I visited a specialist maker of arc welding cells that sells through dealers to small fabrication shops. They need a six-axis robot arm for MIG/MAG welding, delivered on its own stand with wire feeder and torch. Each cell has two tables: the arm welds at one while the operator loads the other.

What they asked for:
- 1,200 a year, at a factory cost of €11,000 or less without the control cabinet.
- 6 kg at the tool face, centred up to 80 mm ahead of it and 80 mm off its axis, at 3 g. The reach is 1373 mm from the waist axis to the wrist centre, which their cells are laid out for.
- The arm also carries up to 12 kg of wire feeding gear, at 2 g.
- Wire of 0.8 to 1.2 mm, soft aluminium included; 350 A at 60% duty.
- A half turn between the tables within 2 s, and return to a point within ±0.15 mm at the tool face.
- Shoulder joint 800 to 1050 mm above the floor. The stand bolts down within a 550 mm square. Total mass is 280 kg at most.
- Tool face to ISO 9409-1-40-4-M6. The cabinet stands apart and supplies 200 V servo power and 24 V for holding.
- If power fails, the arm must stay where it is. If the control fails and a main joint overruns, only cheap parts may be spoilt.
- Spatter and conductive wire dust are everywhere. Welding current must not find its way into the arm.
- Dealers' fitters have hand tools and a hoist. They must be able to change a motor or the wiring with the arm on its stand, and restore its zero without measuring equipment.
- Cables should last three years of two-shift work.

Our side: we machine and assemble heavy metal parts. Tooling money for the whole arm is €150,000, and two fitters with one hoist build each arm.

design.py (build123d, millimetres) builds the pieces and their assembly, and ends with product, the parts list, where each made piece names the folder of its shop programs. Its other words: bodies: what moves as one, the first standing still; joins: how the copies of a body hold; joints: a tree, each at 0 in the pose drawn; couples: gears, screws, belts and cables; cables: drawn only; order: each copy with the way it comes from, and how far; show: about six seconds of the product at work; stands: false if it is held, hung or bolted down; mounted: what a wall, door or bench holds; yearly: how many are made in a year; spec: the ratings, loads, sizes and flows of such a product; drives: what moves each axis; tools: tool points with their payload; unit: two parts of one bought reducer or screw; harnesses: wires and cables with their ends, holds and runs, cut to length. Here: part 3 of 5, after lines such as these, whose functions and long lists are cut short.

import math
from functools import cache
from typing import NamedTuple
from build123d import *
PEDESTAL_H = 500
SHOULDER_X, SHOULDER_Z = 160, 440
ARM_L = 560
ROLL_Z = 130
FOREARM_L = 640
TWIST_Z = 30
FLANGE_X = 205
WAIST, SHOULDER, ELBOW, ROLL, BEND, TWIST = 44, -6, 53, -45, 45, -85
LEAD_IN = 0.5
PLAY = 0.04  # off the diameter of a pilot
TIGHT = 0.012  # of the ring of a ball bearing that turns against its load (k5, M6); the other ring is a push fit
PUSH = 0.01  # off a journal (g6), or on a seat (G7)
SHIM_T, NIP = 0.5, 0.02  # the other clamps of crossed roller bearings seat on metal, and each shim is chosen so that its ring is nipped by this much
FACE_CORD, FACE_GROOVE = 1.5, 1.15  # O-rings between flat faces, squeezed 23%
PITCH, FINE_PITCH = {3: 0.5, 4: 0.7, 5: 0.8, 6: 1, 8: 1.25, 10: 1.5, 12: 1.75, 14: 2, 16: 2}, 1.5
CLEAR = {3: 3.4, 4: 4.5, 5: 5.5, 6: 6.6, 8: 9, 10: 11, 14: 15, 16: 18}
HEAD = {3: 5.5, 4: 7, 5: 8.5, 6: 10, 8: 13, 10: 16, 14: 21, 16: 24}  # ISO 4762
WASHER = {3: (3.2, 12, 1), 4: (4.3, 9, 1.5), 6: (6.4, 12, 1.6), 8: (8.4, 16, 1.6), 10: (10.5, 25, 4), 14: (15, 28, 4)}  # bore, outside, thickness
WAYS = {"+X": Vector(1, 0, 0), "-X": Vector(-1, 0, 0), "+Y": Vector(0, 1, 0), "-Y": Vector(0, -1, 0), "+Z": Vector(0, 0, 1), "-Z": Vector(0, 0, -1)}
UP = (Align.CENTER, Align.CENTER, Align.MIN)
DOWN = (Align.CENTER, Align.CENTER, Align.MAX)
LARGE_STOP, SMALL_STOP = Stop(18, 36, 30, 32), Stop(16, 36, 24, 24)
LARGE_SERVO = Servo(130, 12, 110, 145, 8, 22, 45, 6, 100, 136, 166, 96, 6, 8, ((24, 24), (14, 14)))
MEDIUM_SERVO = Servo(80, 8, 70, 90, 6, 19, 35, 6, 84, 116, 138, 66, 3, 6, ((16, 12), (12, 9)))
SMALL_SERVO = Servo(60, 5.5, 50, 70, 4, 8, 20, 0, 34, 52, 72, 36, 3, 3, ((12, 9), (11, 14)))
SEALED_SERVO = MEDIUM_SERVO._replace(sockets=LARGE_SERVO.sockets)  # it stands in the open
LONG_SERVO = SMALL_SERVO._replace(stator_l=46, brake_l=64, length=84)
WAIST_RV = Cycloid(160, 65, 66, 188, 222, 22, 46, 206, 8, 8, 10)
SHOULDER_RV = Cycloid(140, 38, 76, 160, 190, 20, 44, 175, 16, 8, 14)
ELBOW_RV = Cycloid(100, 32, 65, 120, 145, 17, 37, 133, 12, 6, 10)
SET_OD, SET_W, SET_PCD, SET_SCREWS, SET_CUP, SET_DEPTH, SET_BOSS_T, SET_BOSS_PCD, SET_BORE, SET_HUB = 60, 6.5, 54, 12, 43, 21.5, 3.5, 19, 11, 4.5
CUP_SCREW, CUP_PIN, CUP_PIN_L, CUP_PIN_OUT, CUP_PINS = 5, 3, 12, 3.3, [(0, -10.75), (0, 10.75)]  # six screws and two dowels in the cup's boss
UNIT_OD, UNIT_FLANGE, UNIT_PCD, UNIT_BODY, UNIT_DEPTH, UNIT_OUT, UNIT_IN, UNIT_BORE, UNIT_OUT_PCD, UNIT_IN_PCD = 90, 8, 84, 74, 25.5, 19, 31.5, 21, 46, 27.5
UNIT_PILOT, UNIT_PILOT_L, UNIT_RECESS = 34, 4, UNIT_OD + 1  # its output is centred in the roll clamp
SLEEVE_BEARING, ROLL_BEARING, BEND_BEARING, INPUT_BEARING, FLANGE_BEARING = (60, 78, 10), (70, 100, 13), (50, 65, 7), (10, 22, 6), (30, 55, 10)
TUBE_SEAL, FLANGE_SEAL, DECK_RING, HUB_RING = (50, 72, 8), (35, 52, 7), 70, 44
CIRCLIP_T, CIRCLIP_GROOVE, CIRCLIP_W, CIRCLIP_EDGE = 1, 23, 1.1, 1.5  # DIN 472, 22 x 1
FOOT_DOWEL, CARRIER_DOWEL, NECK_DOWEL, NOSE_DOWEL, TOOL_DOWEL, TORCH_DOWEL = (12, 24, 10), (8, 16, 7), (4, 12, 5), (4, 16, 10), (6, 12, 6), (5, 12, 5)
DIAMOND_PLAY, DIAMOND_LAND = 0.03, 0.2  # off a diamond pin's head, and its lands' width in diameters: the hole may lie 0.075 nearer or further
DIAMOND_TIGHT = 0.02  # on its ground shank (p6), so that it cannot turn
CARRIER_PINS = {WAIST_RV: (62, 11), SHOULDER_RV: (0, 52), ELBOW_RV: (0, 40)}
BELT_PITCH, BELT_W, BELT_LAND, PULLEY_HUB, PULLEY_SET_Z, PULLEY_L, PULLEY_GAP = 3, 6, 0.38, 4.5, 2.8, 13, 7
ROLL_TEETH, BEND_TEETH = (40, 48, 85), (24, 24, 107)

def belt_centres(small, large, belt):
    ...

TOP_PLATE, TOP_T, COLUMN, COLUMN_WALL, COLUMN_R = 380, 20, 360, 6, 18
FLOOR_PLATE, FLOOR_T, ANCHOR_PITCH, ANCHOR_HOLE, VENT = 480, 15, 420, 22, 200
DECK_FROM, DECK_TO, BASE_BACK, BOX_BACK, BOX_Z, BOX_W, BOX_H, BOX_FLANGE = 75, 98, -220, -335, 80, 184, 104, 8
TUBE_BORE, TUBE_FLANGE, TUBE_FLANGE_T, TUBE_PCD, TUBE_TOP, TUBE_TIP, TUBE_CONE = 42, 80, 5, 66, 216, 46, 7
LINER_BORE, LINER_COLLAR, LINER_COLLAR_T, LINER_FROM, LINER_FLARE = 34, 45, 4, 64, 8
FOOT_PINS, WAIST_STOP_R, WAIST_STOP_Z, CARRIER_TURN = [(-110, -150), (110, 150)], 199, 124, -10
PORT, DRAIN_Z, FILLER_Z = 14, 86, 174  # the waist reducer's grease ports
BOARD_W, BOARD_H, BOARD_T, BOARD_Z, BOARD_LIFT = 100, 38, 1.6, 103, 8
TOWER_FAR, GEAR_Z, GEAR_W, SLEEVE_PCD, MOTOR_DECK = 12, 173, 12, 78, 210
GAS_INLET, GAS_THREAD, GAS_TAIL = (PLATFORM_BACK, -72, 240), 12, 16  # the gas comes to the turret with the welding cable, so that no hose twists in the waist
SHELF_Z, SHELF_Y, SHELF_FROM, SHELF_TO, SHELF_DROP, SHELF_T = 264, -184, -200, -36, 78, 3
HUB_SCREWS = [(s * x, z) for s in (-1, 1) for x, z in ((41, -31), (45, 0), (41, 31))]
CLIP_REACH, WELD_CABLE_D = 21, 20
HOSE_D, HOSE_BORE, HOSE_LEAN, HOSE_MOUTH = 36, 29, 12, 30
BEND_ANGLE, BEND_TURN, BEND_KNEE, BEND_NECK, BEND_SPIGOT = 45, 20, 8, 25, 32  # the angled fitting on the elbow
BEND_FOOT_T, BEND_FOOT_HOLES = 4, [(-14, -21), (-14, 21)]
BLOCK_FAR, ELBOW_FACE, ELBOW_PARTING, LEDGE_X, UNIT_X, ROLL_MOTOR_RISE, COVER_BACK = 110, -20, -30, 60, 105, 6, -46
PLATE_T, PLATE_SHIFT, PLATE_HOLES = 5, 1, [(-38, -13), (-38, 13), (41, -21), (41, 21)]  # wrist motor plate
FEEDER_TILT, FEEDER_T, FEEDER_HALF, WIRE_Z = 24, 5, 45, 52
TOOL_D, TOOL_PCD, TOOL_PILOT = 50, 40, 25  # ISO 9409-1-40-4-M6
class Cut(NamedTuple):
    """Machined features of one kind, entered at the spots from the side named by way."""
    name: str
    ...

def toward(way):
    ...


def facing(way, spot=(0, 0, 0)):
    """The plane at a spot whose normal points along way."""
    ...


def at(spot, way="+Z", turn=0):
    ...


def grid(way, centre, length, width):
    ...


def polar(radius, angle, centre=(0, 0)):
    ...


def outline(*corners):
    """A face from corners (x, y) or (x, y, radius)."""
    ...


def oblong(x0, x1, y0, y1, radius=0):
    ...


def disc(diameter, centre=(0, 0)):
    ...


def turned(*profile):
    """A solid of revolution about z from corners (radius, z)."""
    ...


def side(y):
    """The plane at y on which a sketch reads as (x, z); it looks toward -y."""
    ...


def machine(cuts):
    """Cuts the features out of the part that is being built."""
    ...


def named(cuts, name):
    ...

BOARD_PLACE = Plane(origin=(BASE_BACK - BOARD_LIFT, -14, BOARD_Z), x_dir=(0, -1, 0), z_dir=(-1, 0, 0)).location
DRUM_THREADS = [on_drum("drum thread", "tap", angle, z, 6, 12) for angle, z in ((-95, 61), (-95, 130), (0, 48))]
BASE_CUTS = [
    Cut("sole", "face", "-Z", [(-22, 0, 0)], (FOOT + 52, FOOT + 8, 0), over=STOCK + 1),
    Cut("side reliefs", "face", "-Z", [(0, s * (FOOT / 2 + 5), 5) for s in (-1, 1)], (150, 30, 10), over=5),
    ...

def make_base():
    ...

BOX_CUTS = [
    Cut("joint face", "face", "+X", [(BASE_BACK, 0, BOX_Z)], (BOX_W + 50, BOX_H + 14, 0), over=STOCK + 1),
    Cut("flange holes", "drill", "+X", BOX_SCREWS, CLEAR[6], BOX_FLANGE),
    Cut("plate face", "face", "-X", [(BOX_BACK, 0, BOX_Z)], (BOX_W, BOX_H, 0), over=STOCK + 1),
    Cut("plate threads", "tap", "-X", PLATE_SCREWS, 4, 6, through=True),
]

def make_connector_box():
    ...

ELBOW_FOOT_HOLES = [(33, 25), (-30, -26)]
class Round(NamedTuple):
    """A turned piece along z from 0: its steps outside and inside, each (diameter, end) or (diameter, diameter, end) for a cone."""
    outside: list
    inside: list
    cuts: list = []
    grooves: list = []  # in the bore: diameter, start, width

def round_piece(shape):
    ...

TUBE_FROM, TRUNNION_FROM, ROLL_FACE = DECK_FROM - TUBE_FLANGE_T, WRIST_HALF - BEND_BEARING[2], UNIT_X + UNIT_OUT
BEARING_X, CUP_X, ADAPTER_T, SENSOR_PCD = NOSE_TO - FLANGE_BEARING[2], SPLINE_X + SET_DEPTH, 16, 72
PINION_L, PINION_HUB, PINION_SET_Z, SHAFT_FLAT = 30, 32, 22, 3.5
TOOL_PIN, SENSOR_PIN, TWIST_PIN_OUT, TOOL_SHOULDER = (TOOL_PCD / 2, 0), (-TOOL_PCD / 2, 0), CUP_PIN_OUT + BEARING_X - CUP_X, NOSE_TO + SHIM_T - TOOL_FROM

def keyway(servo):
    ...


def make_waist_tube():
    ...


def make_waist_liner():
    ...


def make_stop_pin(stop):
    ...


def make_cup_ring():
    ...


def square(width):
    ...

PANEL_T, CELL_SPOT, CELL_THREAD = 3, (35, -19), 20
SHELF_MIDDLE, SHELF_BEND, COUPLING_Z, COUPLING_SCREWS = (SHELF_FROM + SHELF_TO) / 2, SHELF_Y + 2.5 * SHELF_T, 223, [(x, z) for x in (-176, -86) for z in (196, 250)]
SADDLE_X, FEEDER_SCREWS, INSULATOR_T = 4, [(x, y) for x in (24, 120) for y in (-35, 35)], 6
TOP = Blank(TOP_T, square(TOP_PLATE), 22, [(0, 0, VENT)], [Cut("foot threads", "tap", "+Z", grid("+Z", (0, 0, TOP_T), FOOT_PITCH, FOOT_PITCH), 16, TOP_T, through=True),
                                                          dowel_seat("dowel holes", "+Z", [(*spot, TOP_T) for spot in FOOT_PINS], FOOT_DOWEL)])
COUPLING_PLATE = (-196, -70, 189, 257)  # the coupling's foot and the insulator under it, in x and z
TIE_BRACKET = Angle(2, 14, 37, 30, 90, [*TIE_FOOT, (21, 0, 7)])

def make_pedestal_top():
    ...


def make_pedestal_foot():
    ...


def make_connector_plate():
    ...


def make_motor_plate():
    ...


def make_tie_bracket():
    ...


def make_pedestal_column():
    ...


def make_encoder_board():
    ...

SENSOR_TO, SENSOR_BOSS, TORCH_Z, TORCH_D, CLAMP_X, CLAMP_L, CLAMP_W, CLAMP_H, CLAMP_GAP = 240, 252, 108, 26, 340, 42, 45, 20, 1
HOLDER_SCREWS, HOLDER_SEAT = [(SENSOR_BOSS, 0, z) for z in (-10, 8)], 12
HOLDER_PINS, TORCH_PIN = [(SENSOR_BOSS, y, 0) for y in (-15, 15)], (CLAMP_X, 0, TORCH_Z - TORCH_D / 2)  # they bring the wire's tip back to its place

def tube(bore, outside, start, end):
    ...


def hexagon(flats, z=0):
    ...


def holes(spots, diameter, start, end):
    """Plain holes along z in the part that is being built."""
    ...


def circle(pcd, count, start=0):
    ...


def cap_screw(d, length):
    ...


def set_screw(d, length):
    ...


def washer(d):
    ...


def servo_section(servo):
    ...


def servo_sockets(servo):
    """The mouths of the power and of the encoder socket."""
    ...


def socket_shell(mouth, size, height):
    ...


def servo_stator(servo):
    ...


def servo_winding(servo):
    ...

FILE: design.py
@cache
def servo_rotor(servo):
    with BuildPart() as part:
        add(tube(0, servo.shaft, 6 - servo.length, servo.shaft_l))
        add(tube(0, 0.5 * servo.square - 1, 2 - servo.stator_l, -1.8 * servo.flange - 1))  # magnets
        add(tube(0, 0.7 * servo.square, -servo.stator_l - 5, -servo.stator_l - 1))  # friction disc
        add(tube(0, servo.cap - 10, 6 - servo.length, 8 - servo.length))  # code disc
        holes([(0, 0)], servo.end_tap, servo.shaft_l - 2 * servo.end_tap, servo.shaft_l)
        if servo.key:
            extrude(Plane.XY.offset(8) * oblong(servo.shaft / 2 - 3.5, servo.shaft / 2 + 2.5, -servo.key / 2, servo.key / 2), servo.shaft_l - 10)
        else:
            extrude(Plane.XY.offset(5) * oblong(SHAFT_FLAT, 9, -5, 5), servo.shaft_l, mode=Mode.SUBTRACT)
    return part.part


@cache
def servo_brake(servo):
    with BuildPart() as part:
        extrude(Plane.XY.offset(-servo.stator_l) * servo_section(servo), servo.brake_l - servo.stator_l, dir=(0, 0, -1))
        add(tube(0, 0.7 * servo.square + 2, -servo.stator_l - 5.3, -servo.stator_l), mode=Mode.SUBTRACT)
        holes([(0, 0)], servo.shaft + 0.1, -servo.length, 0)
        add(socket_shell(servo_sockets(servo)[0], servo.sockets[0], 9))
    return part.part


@cache
def servo_encoder(servo):
    with BuildPart() as part:
        add(turned((0, -servo.length), (servo.cap / 2, -servo.length, 3), (servo.cap / 2, -servo.brake_l), (servo.cap / 2 - 3, -servo.brake_l), (servo.cap / 2 - 3, 4 - servo.length), (0, 4 - servo.length)))
        add(socket_shell(servo_sockets(servo)[1], servo.sockets[1], 7 if not servo.key else 10))
    return part.part


O_RING_CORD, O_RING_AT, MAIN_BEARING_W, INPUT_FROM = 2, 7, 10, 16


def main_bearing_seats(rv):
    return 26, rv.length - 9 - MAIN_BEARING_W


def carrier_holes(rv):
    return {WAIST_RV: circle(125, 9, CARRIER_TURN), SHOULDER_RV: HUB_SCREWS, ELBOW_RV: circle(66, 6)}[rv]


@cache
def cycloid_case(rv):
    with BuildPart() as part:
        add(tube(rv.carrier + 1, rv.pilot - PLAY, 8, rv.length - 7))
        add(tube(rv.carrier + 1, rv.flange, rv.flange_from, rv.flange_to))
        add(tube(0, rv.carrier + 12, 8, 15), mode=Mode.SUBTRACT)  # seal seat
        add(tube(rv.pilot - 3.2, rv.pilot + 1, rv.flange_to + O_RING_AT - 1.35, rv.flange_to + O_RING_AT + 1.35), mode=Mode.SUBTRACT)
        holes(circle(rv.pcd, rv.screws, 180 / rv.screws), CLEAR[rv.screw], rv.flange_from, rv.flange_to)
    return part.part


@cache
def cycloid_carrier(rv):
    with BuildPart() as part:
        add(tube(rv.bore, rv.carrier - PLAY, 0, rv.length))
        for z in main_bearing_seats(rv):
            add(tube(rv.carrier - 16.1, rv.carrier + 1, z - 0.05, z + MAIN_BEARING_W + 0.05), mode=Mode.SUBTRACT)
        holes(carrier_holes(rv), rv.out_screw, 0, 22)
        holes([CARRIER_PINS[rv]], CARRIER_DOWEL[0], 0, 10)
    return part.part


@cache
def cycloid_bearing(rv):
    return tube(rv.carrier - 16, rv.carrier + 1, 0, MAIN_BEARING_W)


@cache
def cycloid_input(rv, servo, face):
    with BuildPart() as part:
        add(tube(0, rv.bore - 1, INPUT_FROM, face - servo.pilot_l - 3))
        holes([(0, 0)], CLEAR[servo.end_tap], 0, face)
        holes([(0, 0)], servo.shaft, face - servo.shaft_l, face)
        extrude(Plane.XY.offset(face) * keyway(servo), -servo.shaft_l, mode=Mode.SUBTRACT)
    return part.part


@cache
def make_waist_sleeve():
    gear = GEAR_Z - DECK_TO
    with BuildPart() as part:
        add(tube(53, 64 - PLAY, 30, gear + 15))
        add(tube(53, SLEEVE_BEARING[0] + TIGHT, gear, gear + 15 + SLEEVE_BEARING[2]))
        add(tube(53, 90, gear - 8, gear))
        holes(circle(SLEEVE_PCD, 6), 5, gear - 8, gear)
    return part.part


@cache
def o_ring(bore, cord):
    with BuildPart() as part:
        Torus((bore + cord) / 2, cord / 2)
    return part.part


@cache
def lip_seal(shaft, outside, width):
    r, h = shaft / 2, (outside - shaft) / 2
    return turned(*[(r + a * h, b * width) for a, b in ((0.93, 0), (1, 0.1), (1, 0.9), (0.93, 1), (0.72, 1), (0.72, 0.28), (0.3, 0.28), (0.3, 0.95), (0.2, 0.95), (-0.004, 0.72), (0.15, 0.28), (0.15, 0))])


def raceway(land, height, width):
    """The groove in which the rolling parts hold the inner ring endwise"""
    return [(land, 0.3 * width), (land - 0.1 * height, 0.42 * width), (land - 0.1 * height, 0.58 * width), (land, 0.7 * width)]


@cache
def inner_ring(bore, outside, width):
    r, h = bore / 2, (outside - bore) / 2
    return turned((r, 0, 0.5), (r + 0.3 * h, 0), *raceway(r + 0.3 * h, h, width), (r + 0.3 * h, width), (r, width, 0.5))

@cache
def outer_ring(bore, outside, width):
    """With its rolling parts and shields."""
    r, h = bore / 2, (outside - bore) / 2
    shield, land = r + 0.3 * h + 0.04, r + 0.7 * h
    return turned((shield, 0.6), (land, 0.6), (land, 0), (r + h, 0, 0.5), (r + h, width, 0.5), (land, width), (land, width - 0.6), (shield, width - 0.6), *raceway(shield, h, width)[::-1])


@cache
def make_circular_spline():
    with BuildPart() as part:
        add(tube(SET_CUP + 0.3, SET_OD - PLAY, 0, SET_W))
        chamfer(part.edges().filter_by(GeomType.CIRCLE).sort_by(SortBy.RADIUS)[-2:], 0.4)
        holes(circle(SET_PCD, SET_SCREWS), CLEAR[3], 0, SET_W)
    return part.part


@cache
def make_flexspline():
    r, low = SET_CUP / 2, -SET_DEPTH
    with BuildPart() as part:
        add(turned((SET_BORE / 2, low), (13.6, low), (13.6, low + 1), (r, low + 1, 2), (r, SET_W - 0.3), (r - 0.7, SET_W - 0.3), (r - 0.7, low + 1.7, 1.3), (13.6, low + 1.7), (13.6, low + SET_BOSS_T), (SET_BORE / 2, low + SET_BOSS_T)))
        holes(circle(SET_BOSS_PCD, 6), CLEAR[CUP_SCREW], low, 0)
        holes(CUP_PINS, CUP_PIN, low, 0)
    return part.part


SET_SCREW_WAYS = ("+X", "+Y")  # the first bears on the shaft's flat


@cache
def make_wave_generator():
    with BuildPart() as part:
        add(tube(SMALL_SERVO.shaft, SET_CUP - 1.7, 0, SET_W - 0.3))
        add(tube(33, 37, SET_W - 2, SET_W), mode=Mode.SUBTRACT)  # between the races of its thin bearing
        add(tube(SMALL_SERVO.shaft, 18, 0, SET_W + SET_HUB))
        for way in SET_SCREW_WAYS:
            extrude(facing(way, (0, 0, SET_W + SET_HUB / 2)) * disc(3), 9, mode=Mode.SUBTRACT)
    return part.part


@cache
def make_roll_reducer_case():
    with BuildPart() as part:
        add(tube(27, UNIT_BODY - PUSH, -UNIT_DEPTH, UNIT_OUT - 1))
        add(tube(27, UNIT_OD, 0, UNIT_FLANGE))
        holes([(0, 0)], 62.6, 2, UNIT_OUT)
        holes(circle(UNIT_PCD, 12), CLEAR[3], 0, UNIT_FLANGE)
    return part.part


@cache
def make_roll_reducer_output():
    with BuildPart() as part:
        add(tube(27, 62, 2.3, UNIT_OUT))
        add(tube(27, UNIT_PILOT - PUSH, UNIT_OUT, UNIT_OUT + UNIT_PILOT_L))
        chamfer(part.faces().sort_by(Axis.Z)[-1].outer_wire().edges(), LEAD_IN)
        holes(circle(UNIT_OUT_PCD, 8), 4, UNIT_OUT - 7, UNIT_OUT)
    return part.part


@cache
def make_roll_reducer_input():
    with BuildPart() as part:
        add(tube(UNIT_BORE, 26, -UNIT_IN, UNIT_OUT - 1))
        add(tube(UNIT_BORE, 34, -UNIT_IN, -UNIT_DEPTH - 0.4))
        holes(circle(UNIT_IN_PCD, 6), 3, -UNIT_IN, -UNIT_DEPTH)
    return part.part


def pitch_radius(teeth):
    return teeth * BELT_PITCH / (2 * math.pi)


def pulley_rim(teeth, flanged=True):
    """The toothed rim between its flanges, above the hub."""
    r, flange = pitch_radius(teeth) - BELT_LAND, (PULLEY_L - PULLEY_HUB - PULLEY_GAP) / 2
    with BuildPart() as part:
        add(tube(0, 2 * r, PULLEY_HUB, PULLEY_L))
        holes(circle(2 * r - 0.6, teeth), 1.9, PULLEY_HUB, PULLEY_L)
        for z in (PULLEY_HUB, PULLEY_L - flange) if flanged else ():
            add(tube(0, 2 * r + 3.6, z, z + flange))
    return part.part


@cache
def pulley(teeth, flanged):
    with BuildPart() as part:
        add(pulley_rim(teeth, flanged))
        add(tube(0, 16, 0, PULLEY_HUB))
        holes([(0, 0)], SMALL_SERVO.shaft, 0, PULLEY_L)
        for way in SET_SCREW_WAYS:
            extrude(facing(way, (0, 0, PULLEY_SET_Z)) * disc(3), 9, mode=Mode.SUBTRACT)
    return part.part


PULLEY_FROM = SMALL_SERVO.shaft_l - PULLEY_L
HOLLOW_PULLEY_X = LEDGE_X - PLATE_T + PULLEY_FROM


@cache
def make_roll_pulley():
    length = UNIT_X - UNIT_IN - HOLLOW_PULLEY_X
    with BuildPart() as part:
        add(pulley_rim(ROLL_TEETH[1]))
        add(tube(0, 38, PULLEY_L, length + 2))
        holes([(0, 0)], 34, length, length + 2)
        holes([(0, 0)], UNIT_BORE, 0, length)
        holes(circle(UNIT_IN_PCD, 6), CLEAR[3], 0, length)
    return part.part


@cache
def belt(teeth):
    """Round its small pulley at the origin and its large one on +x."""
    centres = belt_centres(*teeth)
    small, large = map(pitch_radius, teeth[:2])
    a = 90 + math.degrees(math.asin((large - small) / centres))
    with BuildPart() as part:
        for out, mode in ((0.8, Mode.ADD), (-BELT_LAND, Mode.SUBTRACT)):
            with BuildSketch():
                with BuildLine():
                    near = ThreePointArc(*[polar(small + out, b) for b in (a, 180, -a)])
                    far = ThreePointArc(*[polar(large + out, b, (centres, 0)) for b in (a, 0, -a)])
                    Line(near @ 0, far @ 0)
                    Line(near @ 1, far @ 1)
                make_face()
            extrude(amount=BELT_W / 2, both=True, mode=mode)
    return part.part


@cache
def plain_ring(bore, outside, thickness):
    return tube(bore, outside, 0, thickness)


@cache
def make_stop_bush(stop):
    return round_piece(Round([(stop.bush + 0.03, stop.depth)], [(stop.pin, stop.depth)]))


@cache
def make_circlip():
    r, gap = CIRCLIP_GROOVE / 2, 5.1
    with BuildPart() as part:
        with BuildSketch():
            Circle(r)
            add(disc(CIRCLIP_GROOVE - 4, (0, -0.5)), mode=Mode.SUBTRACT)
            add(oblong(-6.5, 6.5, -r, -6.2) & disc(CIRCLIP_GROOVE))  # lugs
            add([oblong(-gap / 2, gap / 2, -r - 1, 0), *[disc(2, (x, -8)) for x in (-4.5, 4.5)]], mode=Mode.SUBTRACT)
        extrude(amount=CIRCLIP_T)
    return part.part


@cache
def make_eye_bolt():
    with BuildPart() as part:
        add(turned((0, -20.5), (6, -20.5), (6, 0), (15, 0), (15, 4.5), (4, 10), (0, 10)))
        with Locations(at((0, 0, 27.2), "+X")):
            Torus(21, 6)
    return part.part


@cache
def make_grease_nipple():
    with BuildPart() as part:
        add(turned((0, -5.5), (3, -5.5), (3, 3), (2.2, 6), (3.25, 8, 1.5), (2, 10), (0, 10)))
        extrude(hexagon(7), 3)
    return part.part


@cache
def make_screw_plug():
    with BuildPart() as part:
        add(turned((0, -6), (3, -6), (3, 0), (5, 0), (5, 3), (0, 3)))
        extrude(hexagon(3, 3), -3, mode=Mode.SUBTRACT)
    return part.part


@cache
def make_breather():
    with BuildPart() as part:
        add(turned((0, -6), (3, -6), (3, 0), (6, 0), (6, 12), (0, 12)))
        with Locations(at((-6, 0, 16), "-X")):
            Cylinder(7, 28)
    return part.part


@cache
def gland(thread, length, flats, height, bore, grip):
    with BuildPart() as part:
        add(turned((0, -length), (thread / 2, -length), (thread / 2, 0), (flats / 2 - 0.5, 0), (flats / 2 - 0.5, height, 1.5), (0, height)))
        extrude(hexagon(flats), 5)
        add(turned((0, -length), (bore / 2 + 1.5, -length), (bore / 2, 0), (bore / 2, height - 10), (grip / 2, height - 8), (grip / 2, height), (0, height)), mode=Mode.SUBTRACT)
    return part.part


HOSE_GLAND, LEAD_GLANDS = (32, 10, 42, 14, 26, HOSE_D), {16: (16, 5, 20, 18, 10), 12: (12, 5, 15, 18, 7)}
HOSE_OUTLET = Pos(-2, 0, 0) * Rot(0, -HOSE_LEAN, 0) * Pos(0, 0, HOSE_MOUTH)


@cache
def make_hose_elbow():
    with BuildPart() as part:
        loft([Plane.XY.offset(4) * oblong(-34, 41, -20.5, 20.5, 19), HOSE_OUTLET * Pos(0, 0, -12) * oblong(-20.6, 20.6, -20.5, 20.5, 20.4)])
        with Locations(HOSE_OUTLET):
            Cylinder(21.5, 13, align=DOWN)
        extrude(oblong(-42, 45, -32, 32, 12), 5)
        with Locations(HOSE_OUTLET):
            Cylinder(HOSE_D / 2, 12, align=DOWN, mode=Mode.SUBTRACT)
            Cylinder(HOSE_BORE / 2 + 1.5, 70, align=DOWN, mode=Mode.SUBTRACT)
        holes(ELBOW_FOOT_HOLES, CLEAR[5], 0, 5)
    return part.part


BEND_OUTLET = Pos(0, 0, BEND_KNEE) * Rot(0, BEND_ANGLE, 0) * Pos(0, 0, BEND_NECK)


@cache
def make_hose_bend():
    """It leans forward, and so leads the hose out past the upper arm's back edge when the elbow is folded back"""
    with BuildPart() as part:
        add(tube(0, BEND_SPIGOT, -10, 0))
        add(tube(0, HOSE_D + 2, 0, BEND_KNEE))
        with Locations((0, 0, BEND_KNEE)):
            Sphere(HOSE_D / 2 + 1, arc_size1=0, align=UP)
        with Locations(BEND_OUTLET):
            add(tube(0, HOSE_D, -BEND_NECK, 0))
            add(tube(0, HOSE_D + 4, -14, 0))
            add([tube(0, HOSE_D + 7, z - 2, z) for z in (0, -4, -8)])  # ribs of its collar
        extrude(oblong(-60, 60, -60, 60) - disc(BEND_SPIGOT), -20, mode=Mode.SUBTRACT)
        extrude(oblong(-20, 18, -27, 27, 6), BEND_FOOT_T)
        holes([(0, 0)], HOSE_BORE - 2, -10, BEND_KNEE)
        with Locations((0, 0, BEND_KNEE)):
            Sphere(HOSE_BORE / 2, mode=Mode.SUBTRACT)
        with Locations(BEND_OUTLET):
            add([tube(0, HOSE_BORE - 1, -BEND_NECK, 0), tube(0, HOSE_D, -11, 0)], mode=Mode.SUBTRACT)
        holes(BEND_FOOT_HOLES, CLEAR[5], 0, BEND_FOOT_T)
    return part.part


CLIP_RISE = WELD_CABLE_D / 2 + 2


@cache
def make_cable_clip():
    with BuildPart() as part:
        extrude(side(0) * disc(2 * CLIP_RISE, (0, CLIP_RISE)), 7.5, both=True)
        extrude(outline((0, -7.5), (CLIP_REACH + 7.5, -7.5, 6), (CLIP_REACH + 7.5, 7.5, 6), (0, 7.5)), 2)
        extrude(side(0) * disc(WELD_CABLE_D, (0, CLIP_RISE)), 8, both=True, mode=Mode.SUBTRACT)
        holes([(CLIP_REACH, 0)], CLEAR[6], 0, 2)
    return part.part


@cache
def make_tie_mount():
    with BuildPart() as part:
        extrude(oblong(-5, 5, -7, 7, 2), 7)
        holes([(0, 0)], CLEAR[4], 0, 7)
        holes([(0, 0)], HEAD[4] + 0.6, 2, 7)
    return part.part


@cache
def standoff(d, length, flats):
    with BuildPart() as part:
        extrude(hexagon(flats), length)
        add(tube(0, d, -2 * d, 0))
        holes([(0, 0)], d, length - 2 * d, length)
    return part.part


SOCKET_BACK = 16


@cache
def panel_socket(socket):
    with BuildPart() as part:
        add(tube(0, socket.shell, -SOCKET_BACK, 20))
        extrude(oblong(*square(socket.flange), 2.5), 3)
        holes([(0, 0)], socket.shell - 4, 6, 20)
        holes(grid("+Z", (0, 0, 0), socket.pitch, socket.pitch), CLEAR[socket.screw], 0, 3)
    return part.part


@cache
def make_gas_fitting():
    """The hose is pushed on outside, and goes in through the thread."""
    with BuildPart() as part:
        add(tube(0, GAS_THREAD, -7, 0))
        add(tube(0, 4.6, -GAS_TAIL, 0))
        add(tube(0, 11, 0, 18))
        extrude(hexagon(15), 6)
        holes([(0, 0)], 3, -GAS_TAIL, 18)
    return part.part


CELL_D, CELL_L, CELL_OUT, CELL_NOSE, CELL_CAP_FROM = 14.5, 50.5, 22, 12, 4  # IEC R6 (AA); lengths count from the plate's face
CELL_FLOOR = CELL_OUT - CELL_L - 8


@cache
def make_battery_holder():
    with BuildPart() as part:
        add(tube(0, CELL_THREAD - 2, CELL_FLOOR, 0))
        add(tube(0, CELL_THREAD, -6, CELL_NOSE))
        extrude(hexagon(24), CELL_CAP_FROM)
        holes([(0, 0)], CELL_D + 0.5, CELL_FLOOR + 3, CELL_NOSE)
        add(tube(0, 7, CELL_FLOOR, CELL_OUT - CELL_L))  # its sprung contact
    return part.part


@cache
def make_backup_battery():
    return turned((0, CELL_OUT - CELL_L), (CELL_D / 2, CELL_OUT - CELL_L, 0.5), (CELL_D / 2, CELL_OUT - 1.2, 0.5), (2.5, CELL_OUT - 1.2), (2.5, CELL_OUT), (0, CELL_OUT))


@cache
def make_battery_cap():
    with BuildPart() as part:
        add(turned((0, CELL_CAP_FROM), (12, CELL_CAP_FROM), (12, CELL_OUT + 3, 1), (0, CELL_OUT + 3)))
        holes([(0, 0)], CELL_THREAD, 0, CELL_NOSE + 3)
        holes([(0, 0)], CELL_D + 0.5, 0, CELL_OUT)
        holes(circle(26, 10), 4, CELL_NOSE + 4, CELL_OUT + 3)  # flutes
    return part.part


@cache
def dowel_pin(d, length):
    return turned((0, 0), (0.4 * d, 0), (d / 2, 0.1 * d), (d / 2, length - 0.1 * d), (0.4 * d, length), (0, length))


@cache
def diamond_pin(d, length, out):
    """Its head is relieved along x, and bears on two lands across it."""
    r, grip, shank, land = (d - DIAMOND_PLAY) / 2, (d + DIAMOND_TIGHT) / 2, length - out, DIAMOND_LAND * d / 2
    with BuildPart() as part:
        add(turned((0, 0), (0.4 * d, 0), (grip, 0.1 * d), (grip, shank), (r, shank), (r, length - 0.2 * d), (r - 0.1 * d, length), (0, length)))
        corner = math.sqrt(r ** 2 - land ** 2)
        for s in (-1, 1):
            relief = outline((s * land, -d), (s * land, -corner), (s * 0.35 * d, 0), (s * land, corner), (s * land, d), (s * d, d), (s * d, -d))
            extrude(Plane.XY.offset(shank) * relief, out, mode=Mode.SUBTRACT)
    return part.part


# The welding current's coupling, in the turret's frame
COUPLING_FACE = SHELF_Y - INSULATOR_T - 6  # the front of its foot
COUPLING_Y, COUPLING_FROM, COUPLING_TO = COUPLING_FACE - 15, -196, -76
COUPLING_INSERTS = [Cut("cover threads", "tap", "-Y", [(-131, COUPLING_FACE, z) for z in (196, 250)], 4, 6, through=True)]


@cache
def make_coupling_foot():
    with BuildPart() as part:
        extrude(side(SHELF_Y - INSULATOR_T) * oblong(*COUPLING_PLATE, 5), 6)
        for spot in COUPLING_SCREWS:
            extrude(side(SHELF_Y - INSULATOR_T) * disc(CLEAR[8], spot), 6, mode=Mode.SUBTRACT)
        machine(COUPLING_INSERTS)
    return part.part


@cache
def make_coupling():
    with BuildPart() as part:
        extrude(facing("+X", (COUPLING_FROM + 6, COUPLING_Y, COUPLING_Z)) * oblong(-15, 15, -14, 14, 4), 48)
        with Locations(at((0, COUPLING_Y, COUPLING_Z), "+X")):
            add(turned((6.5, COUPLING_FROM), (11, COUPLING_FROM), (11, -142), (13.5, -140), (13.5, -102), (14.5, -101), (14.5, -92), (12, -90), (12, COUPLING_TO), (0, COUPLING_TO), (0, -170), (6.5, -170)))
    return part.part


@cache
def make_coupling_cover():
    """It goes on over the fitted cable; the sleeve of the source's plug closes its back."""
    front, z, depth = COUPLING_TO + 4, COUPLING_Z, 34
    with BuildPart() as part:
        extrude(side(COUPLING_FACE) * oblong(COUPLING_FROM, front, z - 18.5, z + 18.5, 3), depth)
        extrude(side(COUPLING_FACE) * oblong(-139, -123, z - 33, z + 33, 3), GUARD_T + 1)  # ears
        extrude(side(COUPLING_FACE) * oblong(COUPLING_FROM + GUARD_T, front - GUARD_T, z - 16.5, z + 16.5, 1), depth - GUARD_T, mode=Mode.SUBTRACT)
        extrude(Plane.YZ.offset(COUPLING_FROM) * oblong(COUPLING_Y - 12, COUPLING_FACE + 20, z - 12, z + 12, 10), GUARD_T, mode=Mode.SUBTRACT)  # for the socket
        extrude(Plane.YZ.offset(front - GUARD_T) * oblong(COUPLING_Y - 13, COUPLING_FACE + 20, z - 15.5, z + 12.5, 10), GUARD_T, mode=Mode.SUBTRACT)  # for the cable
        for x, _, height in named(COUPLING_INSERTS, "cover threads").spots:
            extrude(side(COUPLING_FACE) * disc(CLEAR[4], (x, height)), GUARD_T + 1, mode=Mode.SUBTRACT)
    return part.part


# The wire feeder, in the frame of its bracket's slope
FEED_X, FEED_ROLL_D, FEEDER_FLOOR, FEEDER_NOSE, PLUG_TO = -72, 36, INSULATOR_T + 6, 35, 212
FEED_ROLL_Z, SOCKET_TOP, SOCKET_FROM, CASE_TOP, GUARD_T = WIRE_Z - FEED_ROLL_D / 2 - 0.6, 72, -16, 108, 2
FEEDER_STUD, FEEDER_CLIP = (2, 30, SOCKET_TOP + 2), (2, 7.5 - FEEDER_HALF, SOCKET_TOP)
FEEDER_SOCKET, VALVE_PORT, VALVE_SOCKET, SHOCK_SOCKET = (FEED_X - 36, 98, WIRE_Z), (-110, -27, FEEDER_FLOOR + 12), (-96, -27, FEEDER_FLOOR + 36), (142, 0, WIRE_Z + 24)
VALVE_OUTLET, TORCH_GAS, BUSH_T, LUG_T, TERMINAL_L, TERMINAL_WASHERS = (-74, -39, FEEDER_FLOOR + 15), (SOCKET_FROM - 6, -22.5, FEEDER_FLOOR + 15), 3, 4, 20, 3.6
FEEDER_MOTOR_SCREWS, VALVE_SCREWS = [(FEED_X + x, WIRE_Z + z) for x in (-28, 28) for z in (-14, 14)], [(VALVE_PORT[0] + x, VALVE_PORT[1] + 1) for x in (42, 52)]
FEEDER_INSERTS = [Cut("guard threads", "tap", "+Z", [(x, 19, CASE_TOP) for x in (-100, -56)], 4, 10),
                  Cut("cover threads", "tap", "+Z", [(27, y, SOCKET_TOP) for y in (-12, 32)], 4, 10),
                  Cut("clip thread", "tap", "+Z", [Vector(FEEDER_CLIP) + (CLIP_REACH, 0, 0)], 6, 12),
                  Cut("rear tie thread", "tap", "-X", [(-128, 19, 24)], 4, 8),
                  Cut("side tie thread", "tap", "+Y", [(20, FEEDER_HALF, 60)], 4, 8)]


def gear_case(grow=0):
    back, front, top = -128 - grow, SOCKET_FROM + grow, CASE_TOP + grow
    return outline((back, FEEDER_FLOOR), (front, FEEDER_FLOOR), (front, top, 14 + grow), (back, top, 14 + grow))


@cache
def make_torch_socket():
    """The brass that carries the welding current from the terminal to the torch plug, inside the insulating frame."""
    x, y, z = FEEDER_STUD
    with BuildPart() as part:
        extrude(facing("+X", (x - 12, 0, WIRE_Z)) * disc(28), FEEDER_NOSE + 12 - x)
        extrude(Plane.XY.offset(z) * oblong(x - 12, x + 12, -8, y + 12), -18)
        with Locations(at((0, 0, WIRE_Z), "+X")):
            add([tube(0, 2, SOCKET_FROM, FEEDER_NOSE), tube(0, 14, FEEDER_NOSE - 14, FEEDER_NOSE)], mode=Mode.SUBTRACT)
        holes([FEEDER_STUD], 8, z - 15, z)
    return part.part


@cache
def make_terminal_screw():
    _, outside, thickness = WASHER[8]
    with BuildPart() as part:
        with Locations((0, 0, TERMINAL_WASHERS)):
            add(cap_screw(8, TERMINAL_L))
        add([tube(0, outside, 0, thickness), tube(0, outside + 2, thickness, TERMINAL_WASHERS)])  # its washers, the conical one pressed flat
    return part.part


@cache
def make_roll_guard():
    with BuildPart() as part:
        extrude(side(28) * gear_case(GUARD_T), 42 + GUARD_T)
        extrude(side(28) * gear_case(), 42, mode=Mode.SUBTRACT)
        extrude(side(28) * oblong(-140, -120, 0, WIRE_Z + 8), 42, mode=Mode.SUBTRACT)  # over the inlet guide
        extrude(side(28) * oblong(SOCKET_FROM - 0.5, 0, 0, SOCKET_TOP + 0.5), 50, mode=Mode.SUBTRACT)
        holes([(-34, 0)], 23, CASE_TOP - 10, CASE_TOP + GUARD_T)  # for the knob
        holes(named(FEEDER_INSERTS, "guard threads").spots, CLEAR[4], CASE_TOP, CASE_TOP + GUARD_T)
    return part.part


@cache
def make_terminal_cover():
    x, near, height = FEEDER_STUD[0], 16 - FEEDER_HALF, 26
    with BuildPart() as part:
        extrude(Plane.XY.offset(SOCKET_TOP) * oblong(x - 15, x + 15, near, FEEDER_HALF, 2), height)
        extrude(Plane.XY.offset(SOCKET_TOP) * oblong(x, FEEDER_NOSE - 1, near + 9, FEEDER_HALF - 5, 4), GUARD_T)
        extrude(Plane.XY.offset(SOCKET_TOP) * oblong(x - 15 + GUARD_T, x + 15 - GUARD_T, near + GUARD_T, FEEDER_HALF - GUARD_T), height - GUARD_T, mode=Mode.SUBTRACT)
        extrude(side(near + GUARD_T) * oblong(x - 11, x + 11, SOCKET_TOP - 20, SOCKET_TOP + CLIP_RISE + 11, 10), GUARD_T, mode=Mode.SUBTRACT)  # for the cable
        holes(named(FEEDER_INSERTS, "cover threads").spots, CLEAR[4], SOCKET_TOP, SOCKET_TOP + GUARD_T)
    return part.part


@cache
def make_feeder_frame():
    x, y, z = FEEDER_STUD
    with BuildPart() as part:
        extrude(Plane.XY.offset(INSULATOR_T) * oblong(-130, 112, -FEEDER_HALF, FEEDER_HALF, 6), FEEDER_FLOOR - INSULATOR_T)
        extrude(side(28) * gear_case(), 18)
        extrude(side(FEEDER_HALF) * oblong(SOCKET_FROM, FEEDER_NOSE, FEEDER_FLOOR, SOCKET_TOP), 2 * FEEDER_HALF)  # round the torch socket
        extrude(facing("+X", (x - 12, 0, WIRE_Z)) * disc(28), FEEDER_NOSE + 12 - x, mode=Mode.SUBTRACT)
        extrude(Plane.XY.offset(z) * oblong(x - 12, x + 12, -8, y + 12), -18, mode=Mode.SUBTRACT)
        extrude(facing("+X", TORCH_GAS) * disc(11), 8)  # its gas inlet
        extrude(side(12) * oblong(-128, -110, FEEDER_FLOOR, 66), 24)  # inlet guide
        extrude(side(12) * outline((-112, 86, 4), (-30, 92, 4), (-30, 104, 4), (-112, 100, 4)), 22)  # pressure arm
        extrude(side(12) * disc(FEED_ROLL_D, (FEED_X, 2 * WIRE_Z - FEED_ROLL_Z)), 18)  # pressure roll
        with Locations((-34, 0, 100)):
            add(turned((0, 0), (4, 0), (4, 10), (11, 10), (11, 40, 3), (0, 40)))  # its knob
        with Locations(at((0, 0, WIRE_Z), "+X")):
            add([tube(0, 14, -150, -126), tube(0, 6, -112, -92), tube(0, 6, -52, -12)])
            add(tube(0, 2, -150, FEEDER_NOSE), mode=Mode.SUBTRACT)
        extrude(side(28) * disc(10.1, (FEED_X, FEED_ROLL_Z)), 18, mode=Mode.SUBTRACT)
        machine(FEEDER_INSERTS)
        holes([(-x, y) for x, y in FEEDER_SCREWS], CLEAR[8], 0, FEEDER_FLOOR)
        holes(VALVE_SCREWS, 4, 0, FEEDER_FLOOR)
        for spot in FEEDER_MOTOR_SCREWS:
            extrude(side(28) * disc(CLEAR[4], spot), 18, mode=Mode.SUBTRACT)
    return part.part


@cache
def make_feeder_motor():
    with BuildPart() as part:
        with Locations(at((FEED_X, 0, WIRE_Z), "+Y")):
            add(turned((0, 28), (37, 28), (37, 84, 4), (28, 84), (28, 112, 4), (0, 112)))
        add(socket_shell(at(FEEDER_SOCKET, "-X"), (20, 20), 12))
        for spot in FEEDER_MOTOR_SCREWS:
            extrude(side(38) * disc(4, spot), 10, mode=Mode.SUBTRACT)
    return part.part


@cache
def make_feed_roll():
    return turned((0, -12), (8, -12), (8, -6), (FEED_ROLL_D / 2, -6), (FEED_ROLL_D / 2, -0.6), (FEED_ROLL_D / 2 - 0.6, 0), (FEED_ROLL_D / 2, 0.6), (FEED_ROLL_D / 2, 6), (5, 6), (5, 27.5), (0, 27.5))


@cache
def make_gas_valve():
    x, y, z = VALVE_PORT
    with BuildPart() as part:
        extrude(Plane.XY.offset(FEEDER_FLOOR) * oblong(x + 14, x + 36, y - 8, y + 10, 2), 22)
        extrude(Plane.XY.offset(FEEDER_FLOOR) * disc(16, (x + 26, y)), 44)
        extrude(facing("+X", VALVE_PORT) * disc(11), 15)
        extrude(facing("-X", VALVE_OUTLET) * disc(11), 16)
        extrude(facing("+X", VALVE_SOCKET) * disc(9), 8)
        extrude(Plane.XY.offset(FEEDER_FLOOR) * oblong(x + 30, x + 58, y - 8, y + 6, 2), 3)
        holes(VALVE_SCREWS, CLEAR[4], 0, z)
    return part.part


@cache
def make_insulating_bush():
    low = INSULATOR_T - FEEDER_FLOOR + 0.2
    return turned((2.65, low), (4.4, low), (4.4, 0), (6.5, 0), (6.5, BUSH_T), (2.65, BUSH_T))


@cache
def make_torch_plug():
    with BuildPart() as part:
        add(turned((0, FEEDER_NOSE - 10), (7, FEEDER_NOSE - 10), (7, FEEDER_NOSE), (19, FEEDER_NOSE, 2), (19, 58, 2), (0, 58)))
        holes(circle(41, 12, 15), 6, FEEDER_NOSE + 4, 54)  # flutes of its nut
    return part.part


@cache
def make_plug_sleeve():
    x, _, z = SHOCK_SOCKET
    with BuildPart() as part:
        add(turned((0, 58), (20, 58, 2), (22, 135, 30), (16, 152, 10), (14, PLUG_TO, 2), (0, PLUG_TO)))
        extrude(facing("-Y", (0, z - WIRE_Z, x)) * disc(10), 10)  # the socket of the shock sensor's pair
        extrude(facing("-Y", (0, 0, PLUG_TO - 9)) * disc(7), 18)  # the head of its clamp screw
    return part.part


@cache
def make_plug_cover():
    """It grips the plug's sleeve, and is pushed back along it to free the nut."""
    with BuildPart() as part:
        add(turned((19.2, FEEDER_NOSE), (23, FEEDER_NOSE, 1), (23, 78, 1), (19.2, 78)))
        add(make_plug_sleeve(), mode=Mode.SUBTRACT)
    return part.part


# The torch, in the flange's frame
TORCH_FROM, BODY_FROM, BODY_TO, NECK_BEND, NECK_RADIUS, NECK_RUN, NOZZLE_L, STICK_OUT = 165, 300, 372, 17, 60, 126, 72, 15
NOZZLE = Pos(BODY_TO + 4, 0, TORCH_Z - NECK_RADIUS) * Rot(0, NECK_BEND, 0) * at((NECK_RUN, 0, NECK_RADIUS), "+X")


@cache
def make_shock_sensor():
    start = FLANGE_X + ADAPTER_T
    with BuildPart() as part:
        add(turned((0, start), (43, start), (43, SENSOR_TO - 9), (45, SENSOR_TO - 9), (45, SENSOR_TO - 6), (43.5, SENSOR_TO - 6), (43.5, SENSOR_TO - 4), (45, SENSOR_TO - 4), (45, SENSOR_TO, 1.5), (0, SENSOR_TO)))
        extrude(Plane.XY.offset(SENSOR_TO) * oblong(-21, 21, -21, 21, 8), SENSOR_BOSS - SENSOR_TO)
        holes(circle(SENSOR_PCD, 4, 45), CLEAR[5], start, SENSOR_TO)
        holes(circle(SENSOR_PCD, 4, 45), HEAD[5] + 1, SENSOR_TO - 7, SENSOR_TO)
        holes([p[1:] for p in HOLDER_SCREWS], 6, SENSOR_BOSS - 11, SENSOR_BOSS)
        holes([p[1:] for p in HOLDER_PINS], TORCH_DOWEL[0], SENSOR_BOSS - 6, SENSOR_BOSS)
        holes([(0, 0)], TOOL_PILOT, start, start + 4)
        holes([SENSOR_PIN], TOOL_DOWEL[0], start, start + 7)
    return part.part


@cache
def make_torch_sleeve():
    return turned((0, TORCH_FROM), (13, TORCH_FROM, 2), (19, 230, 60), (18, BODY_FROM, 2), (0, BODY_FROM))


@cache
def make_torch_body():
    with BuildPart() as part:
        add(turned((0, BODY_FROM), (16, BODY_FROM), (16, BODY_FROM + 8), (TORCH_D / 2, BODY_FROM + 8), (TORCH_D / 2, BODY_TO - 9), (16, BODY_TO - 9), (16, BODY_TO, 2), (0, BODY_TO)))
        extrude(facing("-Y", (0, 0, CLAMP_X)) * disc(TORCH_DOWEL[0] - PLAY), TORCH_D / 2 + TORCH_DOWEL[2])  # locating peg, moulded with the unbroken jacket
    return part.part


@cache
def make_torch_neck():
    with BuildPart() as part:
        with BuildLine(Plane.XZ) as path:
            start = Line((BODY_TO, TORCH_Z), (BODY_TO + 4, TORCH_Z))
            bend = JernArc(start @ 1, start % 1, NECK_RADIUS, -NECK_BEND)
            PolarLine(bend @ 1, NECK_RUN, -NECK_BEND)
        sweep(facing("+X", (BODY_TO, 0, TORCH_Z)) * (disc(18) - disc(5)), path.line)
    return part.part


@cache
def make_gas_nozzle():
    return turned((7, 0), (11.5, 0), (11.5, NOZZLE_L - 22), (9, NOZZLE_L), (8, NOZZLE_L), (9.5, NOZZLE_L - 22), (9.5, 12), (7, 12))


@cache
def make_contact_tip():
    return turned((0, 0), (6, 0), (6, 36), (4, 38), (4, NOZZLE_L - 8), (2, NOZZLE_L - 1), (0.6, NOZZLE_L - 1), (0.6, NOZZLE_L + STICK_OUT), (0, NOZZLE_L + STICK_OUT))


# ---------------------------------------------------------------- where everything sits
TURRET = Pos(0, 0, PEDESTAL_H)
BASE = TURRET * Rot(0, 0, -WAIST)
ARM = TURRET * Pos(SHOULDER_X, 0, SHOULDER_Z) * Rot(0, SHOULDER, 0)
HOUSING = ARM * Pos(0, 0, ARM_L) * Rot(0, ELBOW, 0)
FOREARM = HOUSING * Pos(0, 0, ROLL_Z) * Rot(ROLL, 0, 0)
WRIST = FOREARM * Pos(FOREARM_L, 0, 0) * Rot(0, BEND, 0)
FLANGE = WRIST * Pos(0, 0, TWIST_Z) * Rot(TWIST, 0, 0)
FRAMES = {"base": BASE, "turret": TURRET, "upper arm": ARM, "elbow": HOUSING, "forearm": FOREARM, "wrist": WRIST, "flange": FLANGE,
          "waist gear": TURRET, "waist rotor": TURRET, "shoulder rotor": TURRET, "elbow rotor": HOUSING, "roll input": HOUSING, "roll rotor": HOUSING,
          "bend input": FOREARM, "bend rotor": FOREARM, "twist rotor": WRIST, "feed roll": HOUSING}
IVORY, GREY, HERE = "#e3dfcf paint", "#8e9296 paint", Location()
PIECES, SHAPES, PLACES, PRESSED, BODIES = {}, {}, {}, [], {body: [] for body in FRAMES}


def place(name, entry, shape, body, *spots):
    """Lists a piece and its copies on a body; shape is its function and that function's sizes."""
    PIECES[name], SHAPES[name] = entry, shape if isinstance(shape, tuple) else (shape,)
    for spot in spots or [HERE]:
        PLACES.setdefault(name, []).append(FRAMES[body] * spot)
        BODIES[body].append(f"{name}-{len(PLACES[name])}")


def made(name, material, finish, shape, body, *spots):
    place(name, {"folder": name.lower().replace(" ", "_"), "material": material, "finish": finish}, shape, body, *spots)


def bought(name, what, material, finish, grams, shape, body, *spots, **more):
    place(name, {"bought": what, "material": material, "finish": finish, "grams": grams} | more, shape, body, *spots)


def female(d, spots, start, end):
    return [{"male": False, "d": d, "pitch": PITCH[d], "from": [*p, start], "to": [*p, end]} for p in spots]


def male(d, length, pitch=None):
    return [{"male": True, "d": d, "pitch": pitch or PITCH[d], "from": [0, 0, 0], "to": [0, 0, -length]}]


def tapped(cuts):
    return [{"male": False, "d": cut.size, "pitch": cut.pitch, "from": list(spot), "to": list(Vector(spot) - toward(cut.way) * cut.depth)} for cut in cuts for spot in cut.spots]


def cross_thread(z, outside):
    return [{"male": False, "d": 3, "pitch": PITCH[3], "from": list(WAYS[way] * SMALL_SERVO.shaft / 2 + (0, 0, z)), "to": list(WAYS[way] * outside + (0, 0, z))} for way in SET_SCREW_WAYS]


def on(cuts, name, lift=0, frame=HERE):
    """The places over a feature's spots, so far above them."""
    cut = named(cuts, name)
    return [frame * at(spot, cut.way) * Pos(0, 0, lift) for spot in cut.spots]


def over(frame, spots, z, way="+Z"):
    return [frame * at((*tuple(spot)[:2], z), way) for spot in spots]


def screws(name, d, length, body, spots):
    place(name, {"bought": f"ISO4762 M{d}x{length}", "finish": "blackened steel" if d != 14 else "zinc steel"}, (cap_screw, d, length), body, *spots)


def steel_grams(bore, outside, length):
    return round(math.pi / 4 * (outside ** 2 - bore ** 2) * length * 0.00785, 1)


def shim(name, bore, outside, body, spot):
    sizes = (bore + 0.1, outside - 0.1, SHIM_T)
    bought(name, f"shim ring {bore} x {outside}, {SHIM_T} or as chosen for {NIP} of nip", "spring steel", "bright steel", steel_grams(*sizes), (plain_ring, *sizes), body, spot)


def washered_screws(name, d, length, body, spots):
    bought(f"{name} washer", "hardened washer {} x {} x {}".format(*WASHER[d]), "steel", "zinc steel", steel_grams(*WASHER[d]), (washer, d), body, *spots)
    screws(f"{name} screw", d, length, body, [spot * Pos(0, 0, WASHER[d][2]) for spot in spots])


def dowels(name, dowel, seat, body, spots):
    """They are m6 in H7, and are tapped into the copy named by seat"""
    d, length, out = dowel
    for spot in spots:
        place(name, {"bought": f"ISO2338 {d}x{length}"}, (dowel_pin, d, length), body, spot * Pos(0, 0, out - length))
        PRESSED.append((f"{name}-{len(PLACES[name])}", seat))


def diamond_dowel(name, dowel, seat, body, spot, pilot):
    """It only clocks a piece that is centred at pilot, so its lands stand across the line to that place"""
    d, length, out = dowel
    line = Plane(spot).to_local_coords(Vector(pilot))
    bought(name, f"diamond locating pin {d} x {length}, hardened, shank p6, head {out} long", "steel", "bright steel", steel_grams(0, d, length - out / 2), (diamond_pin, *dowel), body,
           spot * Pos(0, 0, out - length) * Rot(0, 0, math.degrees(math.atan2(line.Y, line.X))))
    PRESSED.append((f"{name}-{len(PLACES[name])}", seat))


def face_ring(name, bore, body, *faces):
    """O-rings in the seats under these places."""
    bought(name, f"ORING {bore}x{FACE_CORD}", "rubber NBR", "black rubber", 0.5, (o_ring, bore, FACE_CORD), body, *[face * Pos(0, 0, -FACE_GROOVE / 2) for face in faces])


def grub(name, d, length, body, frame, tip, z, way="+X"):
    place(name, {"bought": f"ISO4026 M{d}x{length}", "finish": "blackened steel"}, (set_screw, d, length), body, frame * at(Vector(0, 0, z) + WAYS[way] * (tip + length), way))


def hub_screws(name, length, body, frame, z):
    for word, tip, way in zip(("set", "lock"), (SHAFT_FLAT, SMALL_SERVO.shaft / 2), SET_SCREW_WAYS):
        grub(f"{name} {word} screw", 3, length, body, frame, tip, z, way)


def motor(axis, servo, body, spot, turn=0):
    watts, torque, top, grams = {LARGE_SERVO: (1300, 6.3, 4000, 8400), MEDIUM_SERVO: (750, 2.4, 4500, 3100), SEALED_SERVO: (750, 2.4, 4500, 3200),
                                 LONG_SERVO: (150, 0.48, 6500, 1100), SMALL_SERVO: (100, 0.32, 6500, 900)}[servo]
    what = f"AC servo motor {servo.square} square, 200 V {watts} W, {torque} N m, up to {top} rpm, with shaft seal, 24 V brake and 17-bit absolute encoder" + (", IP65 sockets" if servo.sockets == LARGE_SERVO.sockets else "")
    bought(f"{axis} motor stator", what, "steel", "black paint", 0.42 * grams, (servo_stator, servo), body, spot)
    bought(f"{axis} motor winding", what, "copper", "copper", 0.16 * grams, (servo_winding, servo), body, spot)
    bought(f"{axis} motor rotor", what, "steel", "bright steel", 0.2 * grams, (servo_rotor, servo), f"{axis.lower()} rotor", spot * Rot(0, 0, turn),
           threads=female(servo.end_tap, [(0, 0)], servo.shaft_l, servo.shaft_l - 2 * servo.end_tap))
    bought(f"{axis} motor brake", what, "steel", "dark grey paint", 0.18 * grams, (servo_brake, servo), body, spot)
    bought(f"{axis} motor encoder", what, "PBT-GF30", "black plastic", 0.04 * grams, (servo_encoder, servo), body, spot)


def reducer(axis, rv, what, grams, case, case_spot, carrier, carrier_spot):
    bought(f"{axis} reducer case", what, "alloy steel", "blackened steel", 0.36 * grams, (cycloid_case, rv), case, case_spot)
    bought(f"{axis} reducer carrier", what, "alloy steel", "grey steel", 0.52 * grams, (cycloid_carrier, rv), carrier, carrier_spot, threads=female(rv.out_screw, carrier_holes(rv), 0, 22))
    bought(f"{axis} reducer main bearing", what, "bearing steel", "bright steel", 0.035 * grams, (cycloid_bearing, rv), case, *[case_spot * Pos(0, 0, z) for z in main_bearing_seats(rv)])
    bought(f"{axis} reducer lip seal", what, "rubber NBR", "black rubber", 30, (lip_seal, rv.carrier, rv.carrier + 12, 7), case, case_spot * Pos(0, 0, 8))
    bought(f"{axis} O ring", f"ORING {rv.pilot - 3.2:g}x{O_RING_CORD}", "rubber NBR", "black rubber", 2, (o_ring, rv.pilot - 3.2, O_RING_CORD), case, case_spot * Pos(0, 0, rv.flange_to + O_RING_AT))

def bearing(name, kind, sizes, grams, outer, outer_spots, inner, inner_spots):
    what = "{} {} x {} x {}".format(kind, *sizes)
    bought(f"{name} outer ring", what, "bearing steel", "ground steel", 0.78 * grams, (outer_ring, *sizes), outer, *outer_spots)
    bought(f"{name} inner ring", what, "bearing steel", "ground steel", 0.22 * grams, (inner_ring, *sizes), inner, *inner_spots)


def wave_set(axis, ratio, torque, fixed, spot, output, output_spot, driver, driver_spot):
    what = f"strain wave reducer, high-torque cup component set 17, {ratio} to 1, {torque} N m, boss for six M5 and two dowels"
    bought(f"{axis} circular spline", what, "cast iron", "grey steel", 75, make_circular_spline, fixed, spot)
    bought(f"{axis} flexspline", what, "alloy steel", "bright steel", 30, make_flexspline, output, output_spot)
    bought(f"{axis} wave generator", what, "bearing steel", "bright steel", 45, make_wave_generator, driver, driver_spot, threads=cross_thread(SET_W + SET_HUB / 2, 9))
    hub_screws(f"{axis} generator", 5, driver, driver_spot, SET_W + SET_HUB / 2)
    made("Cup ring", "steel C45", "blackened steel", make_cup_ring, output, output_spot * Pos(0, 0, SET_BOSS_T - SET_DEPTH))


def belt_pulley(name, teeth, body, spot, flanged=True):
    what = f"timing pulley HTD 3M, {teeth} teeth, 6 mm belt, bore 8" + ("" if flanged else ", without flanges")
    bought(name, what, "aluminium 6061", "aluminium", round(teeth ** 2 / 55), (pulley, teeth, flanged), body, spot, threads=cross_thread(PULLEY_SET_Z, 8))
    hub_screws(name, 4, body, spot, PULLEY_SET_Z)


def belt_drive(axis, teeth, body, plate, turn, screw_z, screw_way):
    """A small motor on its plate, with its pulley and the belt."""
    motor(axis, LONG_SERVO, body, plate * Rot(0, 0, turn[0]))
    made("Motor plate", "mild steel S235", "zinc steel", make_motor_plate, body, plate)
    screws(f"{axis} motor screw", 4, 10, body, over(plate, circle(SMALL_SERVO.pcd, 4, 45), -SMALL_SERVO.flange, "-Z"))
    washered_screws(f"{axis} plate", 4, 12, body, over(plate, PLATE_HOLES, screw_z, screw_way))
    belt_pulley(f"{axis} motor pulley", teeth[0], f"{axis.lower()} rotor", plate * Pos(0, 0, PULLEY_FROM) * Rot(0, 0, turn[0]))
    bought(f"{axis} belt", f"timing belt HTD 3M, {BELT_W} wide, endless, {teeth[2] * BELT_PITCH} long", "rubber", "black rubber", 4, (belt, teeth), body,
           plate * Pos(0, 0, PULLEY_FROM + (PULLEY_HUB + PULLEY_L) / 2) * Rot(0, 0, turn[1]), flexible=True)


def tie_bracket(name, shape, function, body, cuts, turn):
    made(name, "steel DC01", "zinc steel", function, body, on(cuts, "tie threads")[0] * Rot(0, 0, turn) * Pos(-shape.holes[0][0], 0))
    screws(f"{body.capitalize()} tie screw", 5, 10, body, on(cuts, "tie threads", shape.t))


def grease_nipple(body, spot):
    bought("Grease nipple", "grease nipple DIN 71412 A, M6", "steel", "zinc steel", 3, make_grease_nipple, body, spot, threads=male(6, 5.5))


def screw_plugs(name, body, spots, finish="zinc steel"):
    bought(name, "screw plug M6 with collar", "steel", finish, 3, make_screw_plug, body, *spots, threads=male(6, 6))


def port_plug(body, cuts):
    bought("Port plug", f"taper screw plug DIN 906 M{PORT} x {FINE_PITCH}", "steel", "zinc steel", 7, (set_screw, PORT, 8), body, *on(cuts, "grease port"), threads=male(PORT, 8, FINE_PITCH))


def hose_gland(body, spot):
    bought("Hose gland", f"clamp gland for {HOSE_D} mm protective sleeve, M32 x 1.5", "brass", "nickel", 70, (gland, *HOSE_GLAND), body, spot, threads=male(*HOSE_GLAND[:2], FINE_PITCH))


def lead_glands(body, cuts, **grips):
    """Each lead has a gland of its own, which seals on its sleeve."""
    for lead, grip in grips.items():
        sizes = LEAD_GLANDS[named(cuts, f"{lead} gland thread").size]
        bought(f"{body.capitalize()} {lead} gland", f"low cable gland M{sizes[0]} x 1.5, IP68, insert for {grip} mm", "PA6", "black plastic", sizes[0] / 2, (gland, *sizes, grip), body,
               *on(cuts, f"{lead} gland thread"), threads=male(*sizes[:2], FINE_PITCH))


def end_stops(name, stop, finish, seat, body, cuts):
    bush = stop.pin, stop.bush, stop.depth
    for spot in on(cuts, "stop bore"):
        bought(f"{name} bush", "hardened bush DIN 179 {} x {} x {}".format(*bush), "steel", "blackened steel", steel_grams(*bush), (make_stop_bush, stop), body, spot * Pos(0, 0, -stop.depth))
        made(f"{name} pin", "structural steel S355", finish, (make_stop_pin, stop), body, spot * Pos(0, 0, -stop.depth))
        bought(f"{name} sleeve", f"polyurethane bush {stop.pin} x {stop.sleeve} x {stop.height}, 95 Shore A", "TPU", "black rubber", stop.sleeve - 17, (plain_ring, stop.pin, stop.sleeve, stop.height), body, spot)
        number = len(PLACES[f"{name} pin"])
        PRESSED.extend([(f"{name} bush-{number}", seat), (f"{name} pin-{number}", f"{name} bush-{number}")])


def tie_mount(body, spot):
    bought("Tie mount", "screw-on cable tie mount, M4", "PA6", "white plastic", 1, make_tie_mount, body, spot)
    screws("Tie mount screw", 4, 8, body, [spot * Pos(0, 0, 2)])


# Pedestal and base
PANEL = at((BOX_BACK, 0, BOX_Z - 6), "-X")
CELL = PANEL * Pos(*CELL_SPOT, PANEL_T)
made("Pedestal foot", "mild steel S235", GREY, make_pedestal_foot, "base", Pos(0, 0, -PEDESTAL_H))
made("Pedestal column", "mild steel S235", GREY, make_pedestal_column, "base", Pos(0, 0, FLOOR_T - PEDESTAL_H))
made("Pedestal top", "mild steel S235", GREY, make_pedestal_top, "base", Pos(0, 0, -TOP_T))
made("Base", "cast iron", GREY, make_base, "base")
screws("Foot screw", 16, 35, "base", on(BASE_CUTS, "foot holes"))
dowels("Foot dowel", FOOT_DOWEL, "Pedestal top-1", "base", on(TOP.cuts, "dowel holes", -TOP_T))
screw_plugs("Deck plug", "base", on(BASE_CUTS, "tooling threads"))
screw_plugs("Drum plug", "base", [at(*cut.spots, cut.way) for cut in DRUM_THREADS])
made("Waist tube", "steel C45", "blackened steel", make_waist_tube, "base", Pos(0, 0, TUBE_FROM))
made("Waist liner", "acetal (POM)", "white plastic", make_waist_liner, "base", Pos(0, 0, LINER_FROM))
screws("Tube screw", 5, 12, "base", on(BASE_CUTS, "tube threads", TUBE_FLANGE_T))
face_ring("Tube O ring", TUBE_SEAL[0], "base", *on(BASE_CUTS, "tube O ring seat"))
face_ring("Deck O ring", DECK_RING, "base", *on(BASE_CUTS, "carrier O ring seat"))
tie_bracket("Tie bracket", TIE_BRACKET, make_tie_bracket, "base", BASE_CUTS, 180)
screws("Earth screw", 5, 10, "base", on(BASE_CUTS, "earth thread", 1))
end_stops("Stop", LARGE_STOP, "blackened steel", "Base-1", "base", BASE_CUTS)
bought("Board standoff", "hexagon standoff M3 x 8, male and female", "brass", "nickel", 2, (standoff, 3, BOARD_LIFT, 5.5), "base", *on(BASE_CUTS, "board threads"), threads=male(3, 6) + female(3, [(0, 0)], BOARD_LIFT, 2))
made("Encoder board", "FR4", "green", make_encoder_board, "base", BOARD_PLACE)
screws("Board screw", 3, 6, "base", on(BASE_CUTS, "board threads", BOARD_LIFT + BOARD_T))
made("Connector box", "aluminium A356", GREY, make_connector_box, "base")
screws("Box screw", 6, 20, "base", on(BASE_CUTS, "box threads", BOX_FLANGE))
made("Connector plate", "mild steel S235", "zinc steel", make_connector_plate, "base", PANEL)
screws("Connector plate screw", 4, 10, "base", on(BOX_CUTS, "plate threads", PANEL_T))
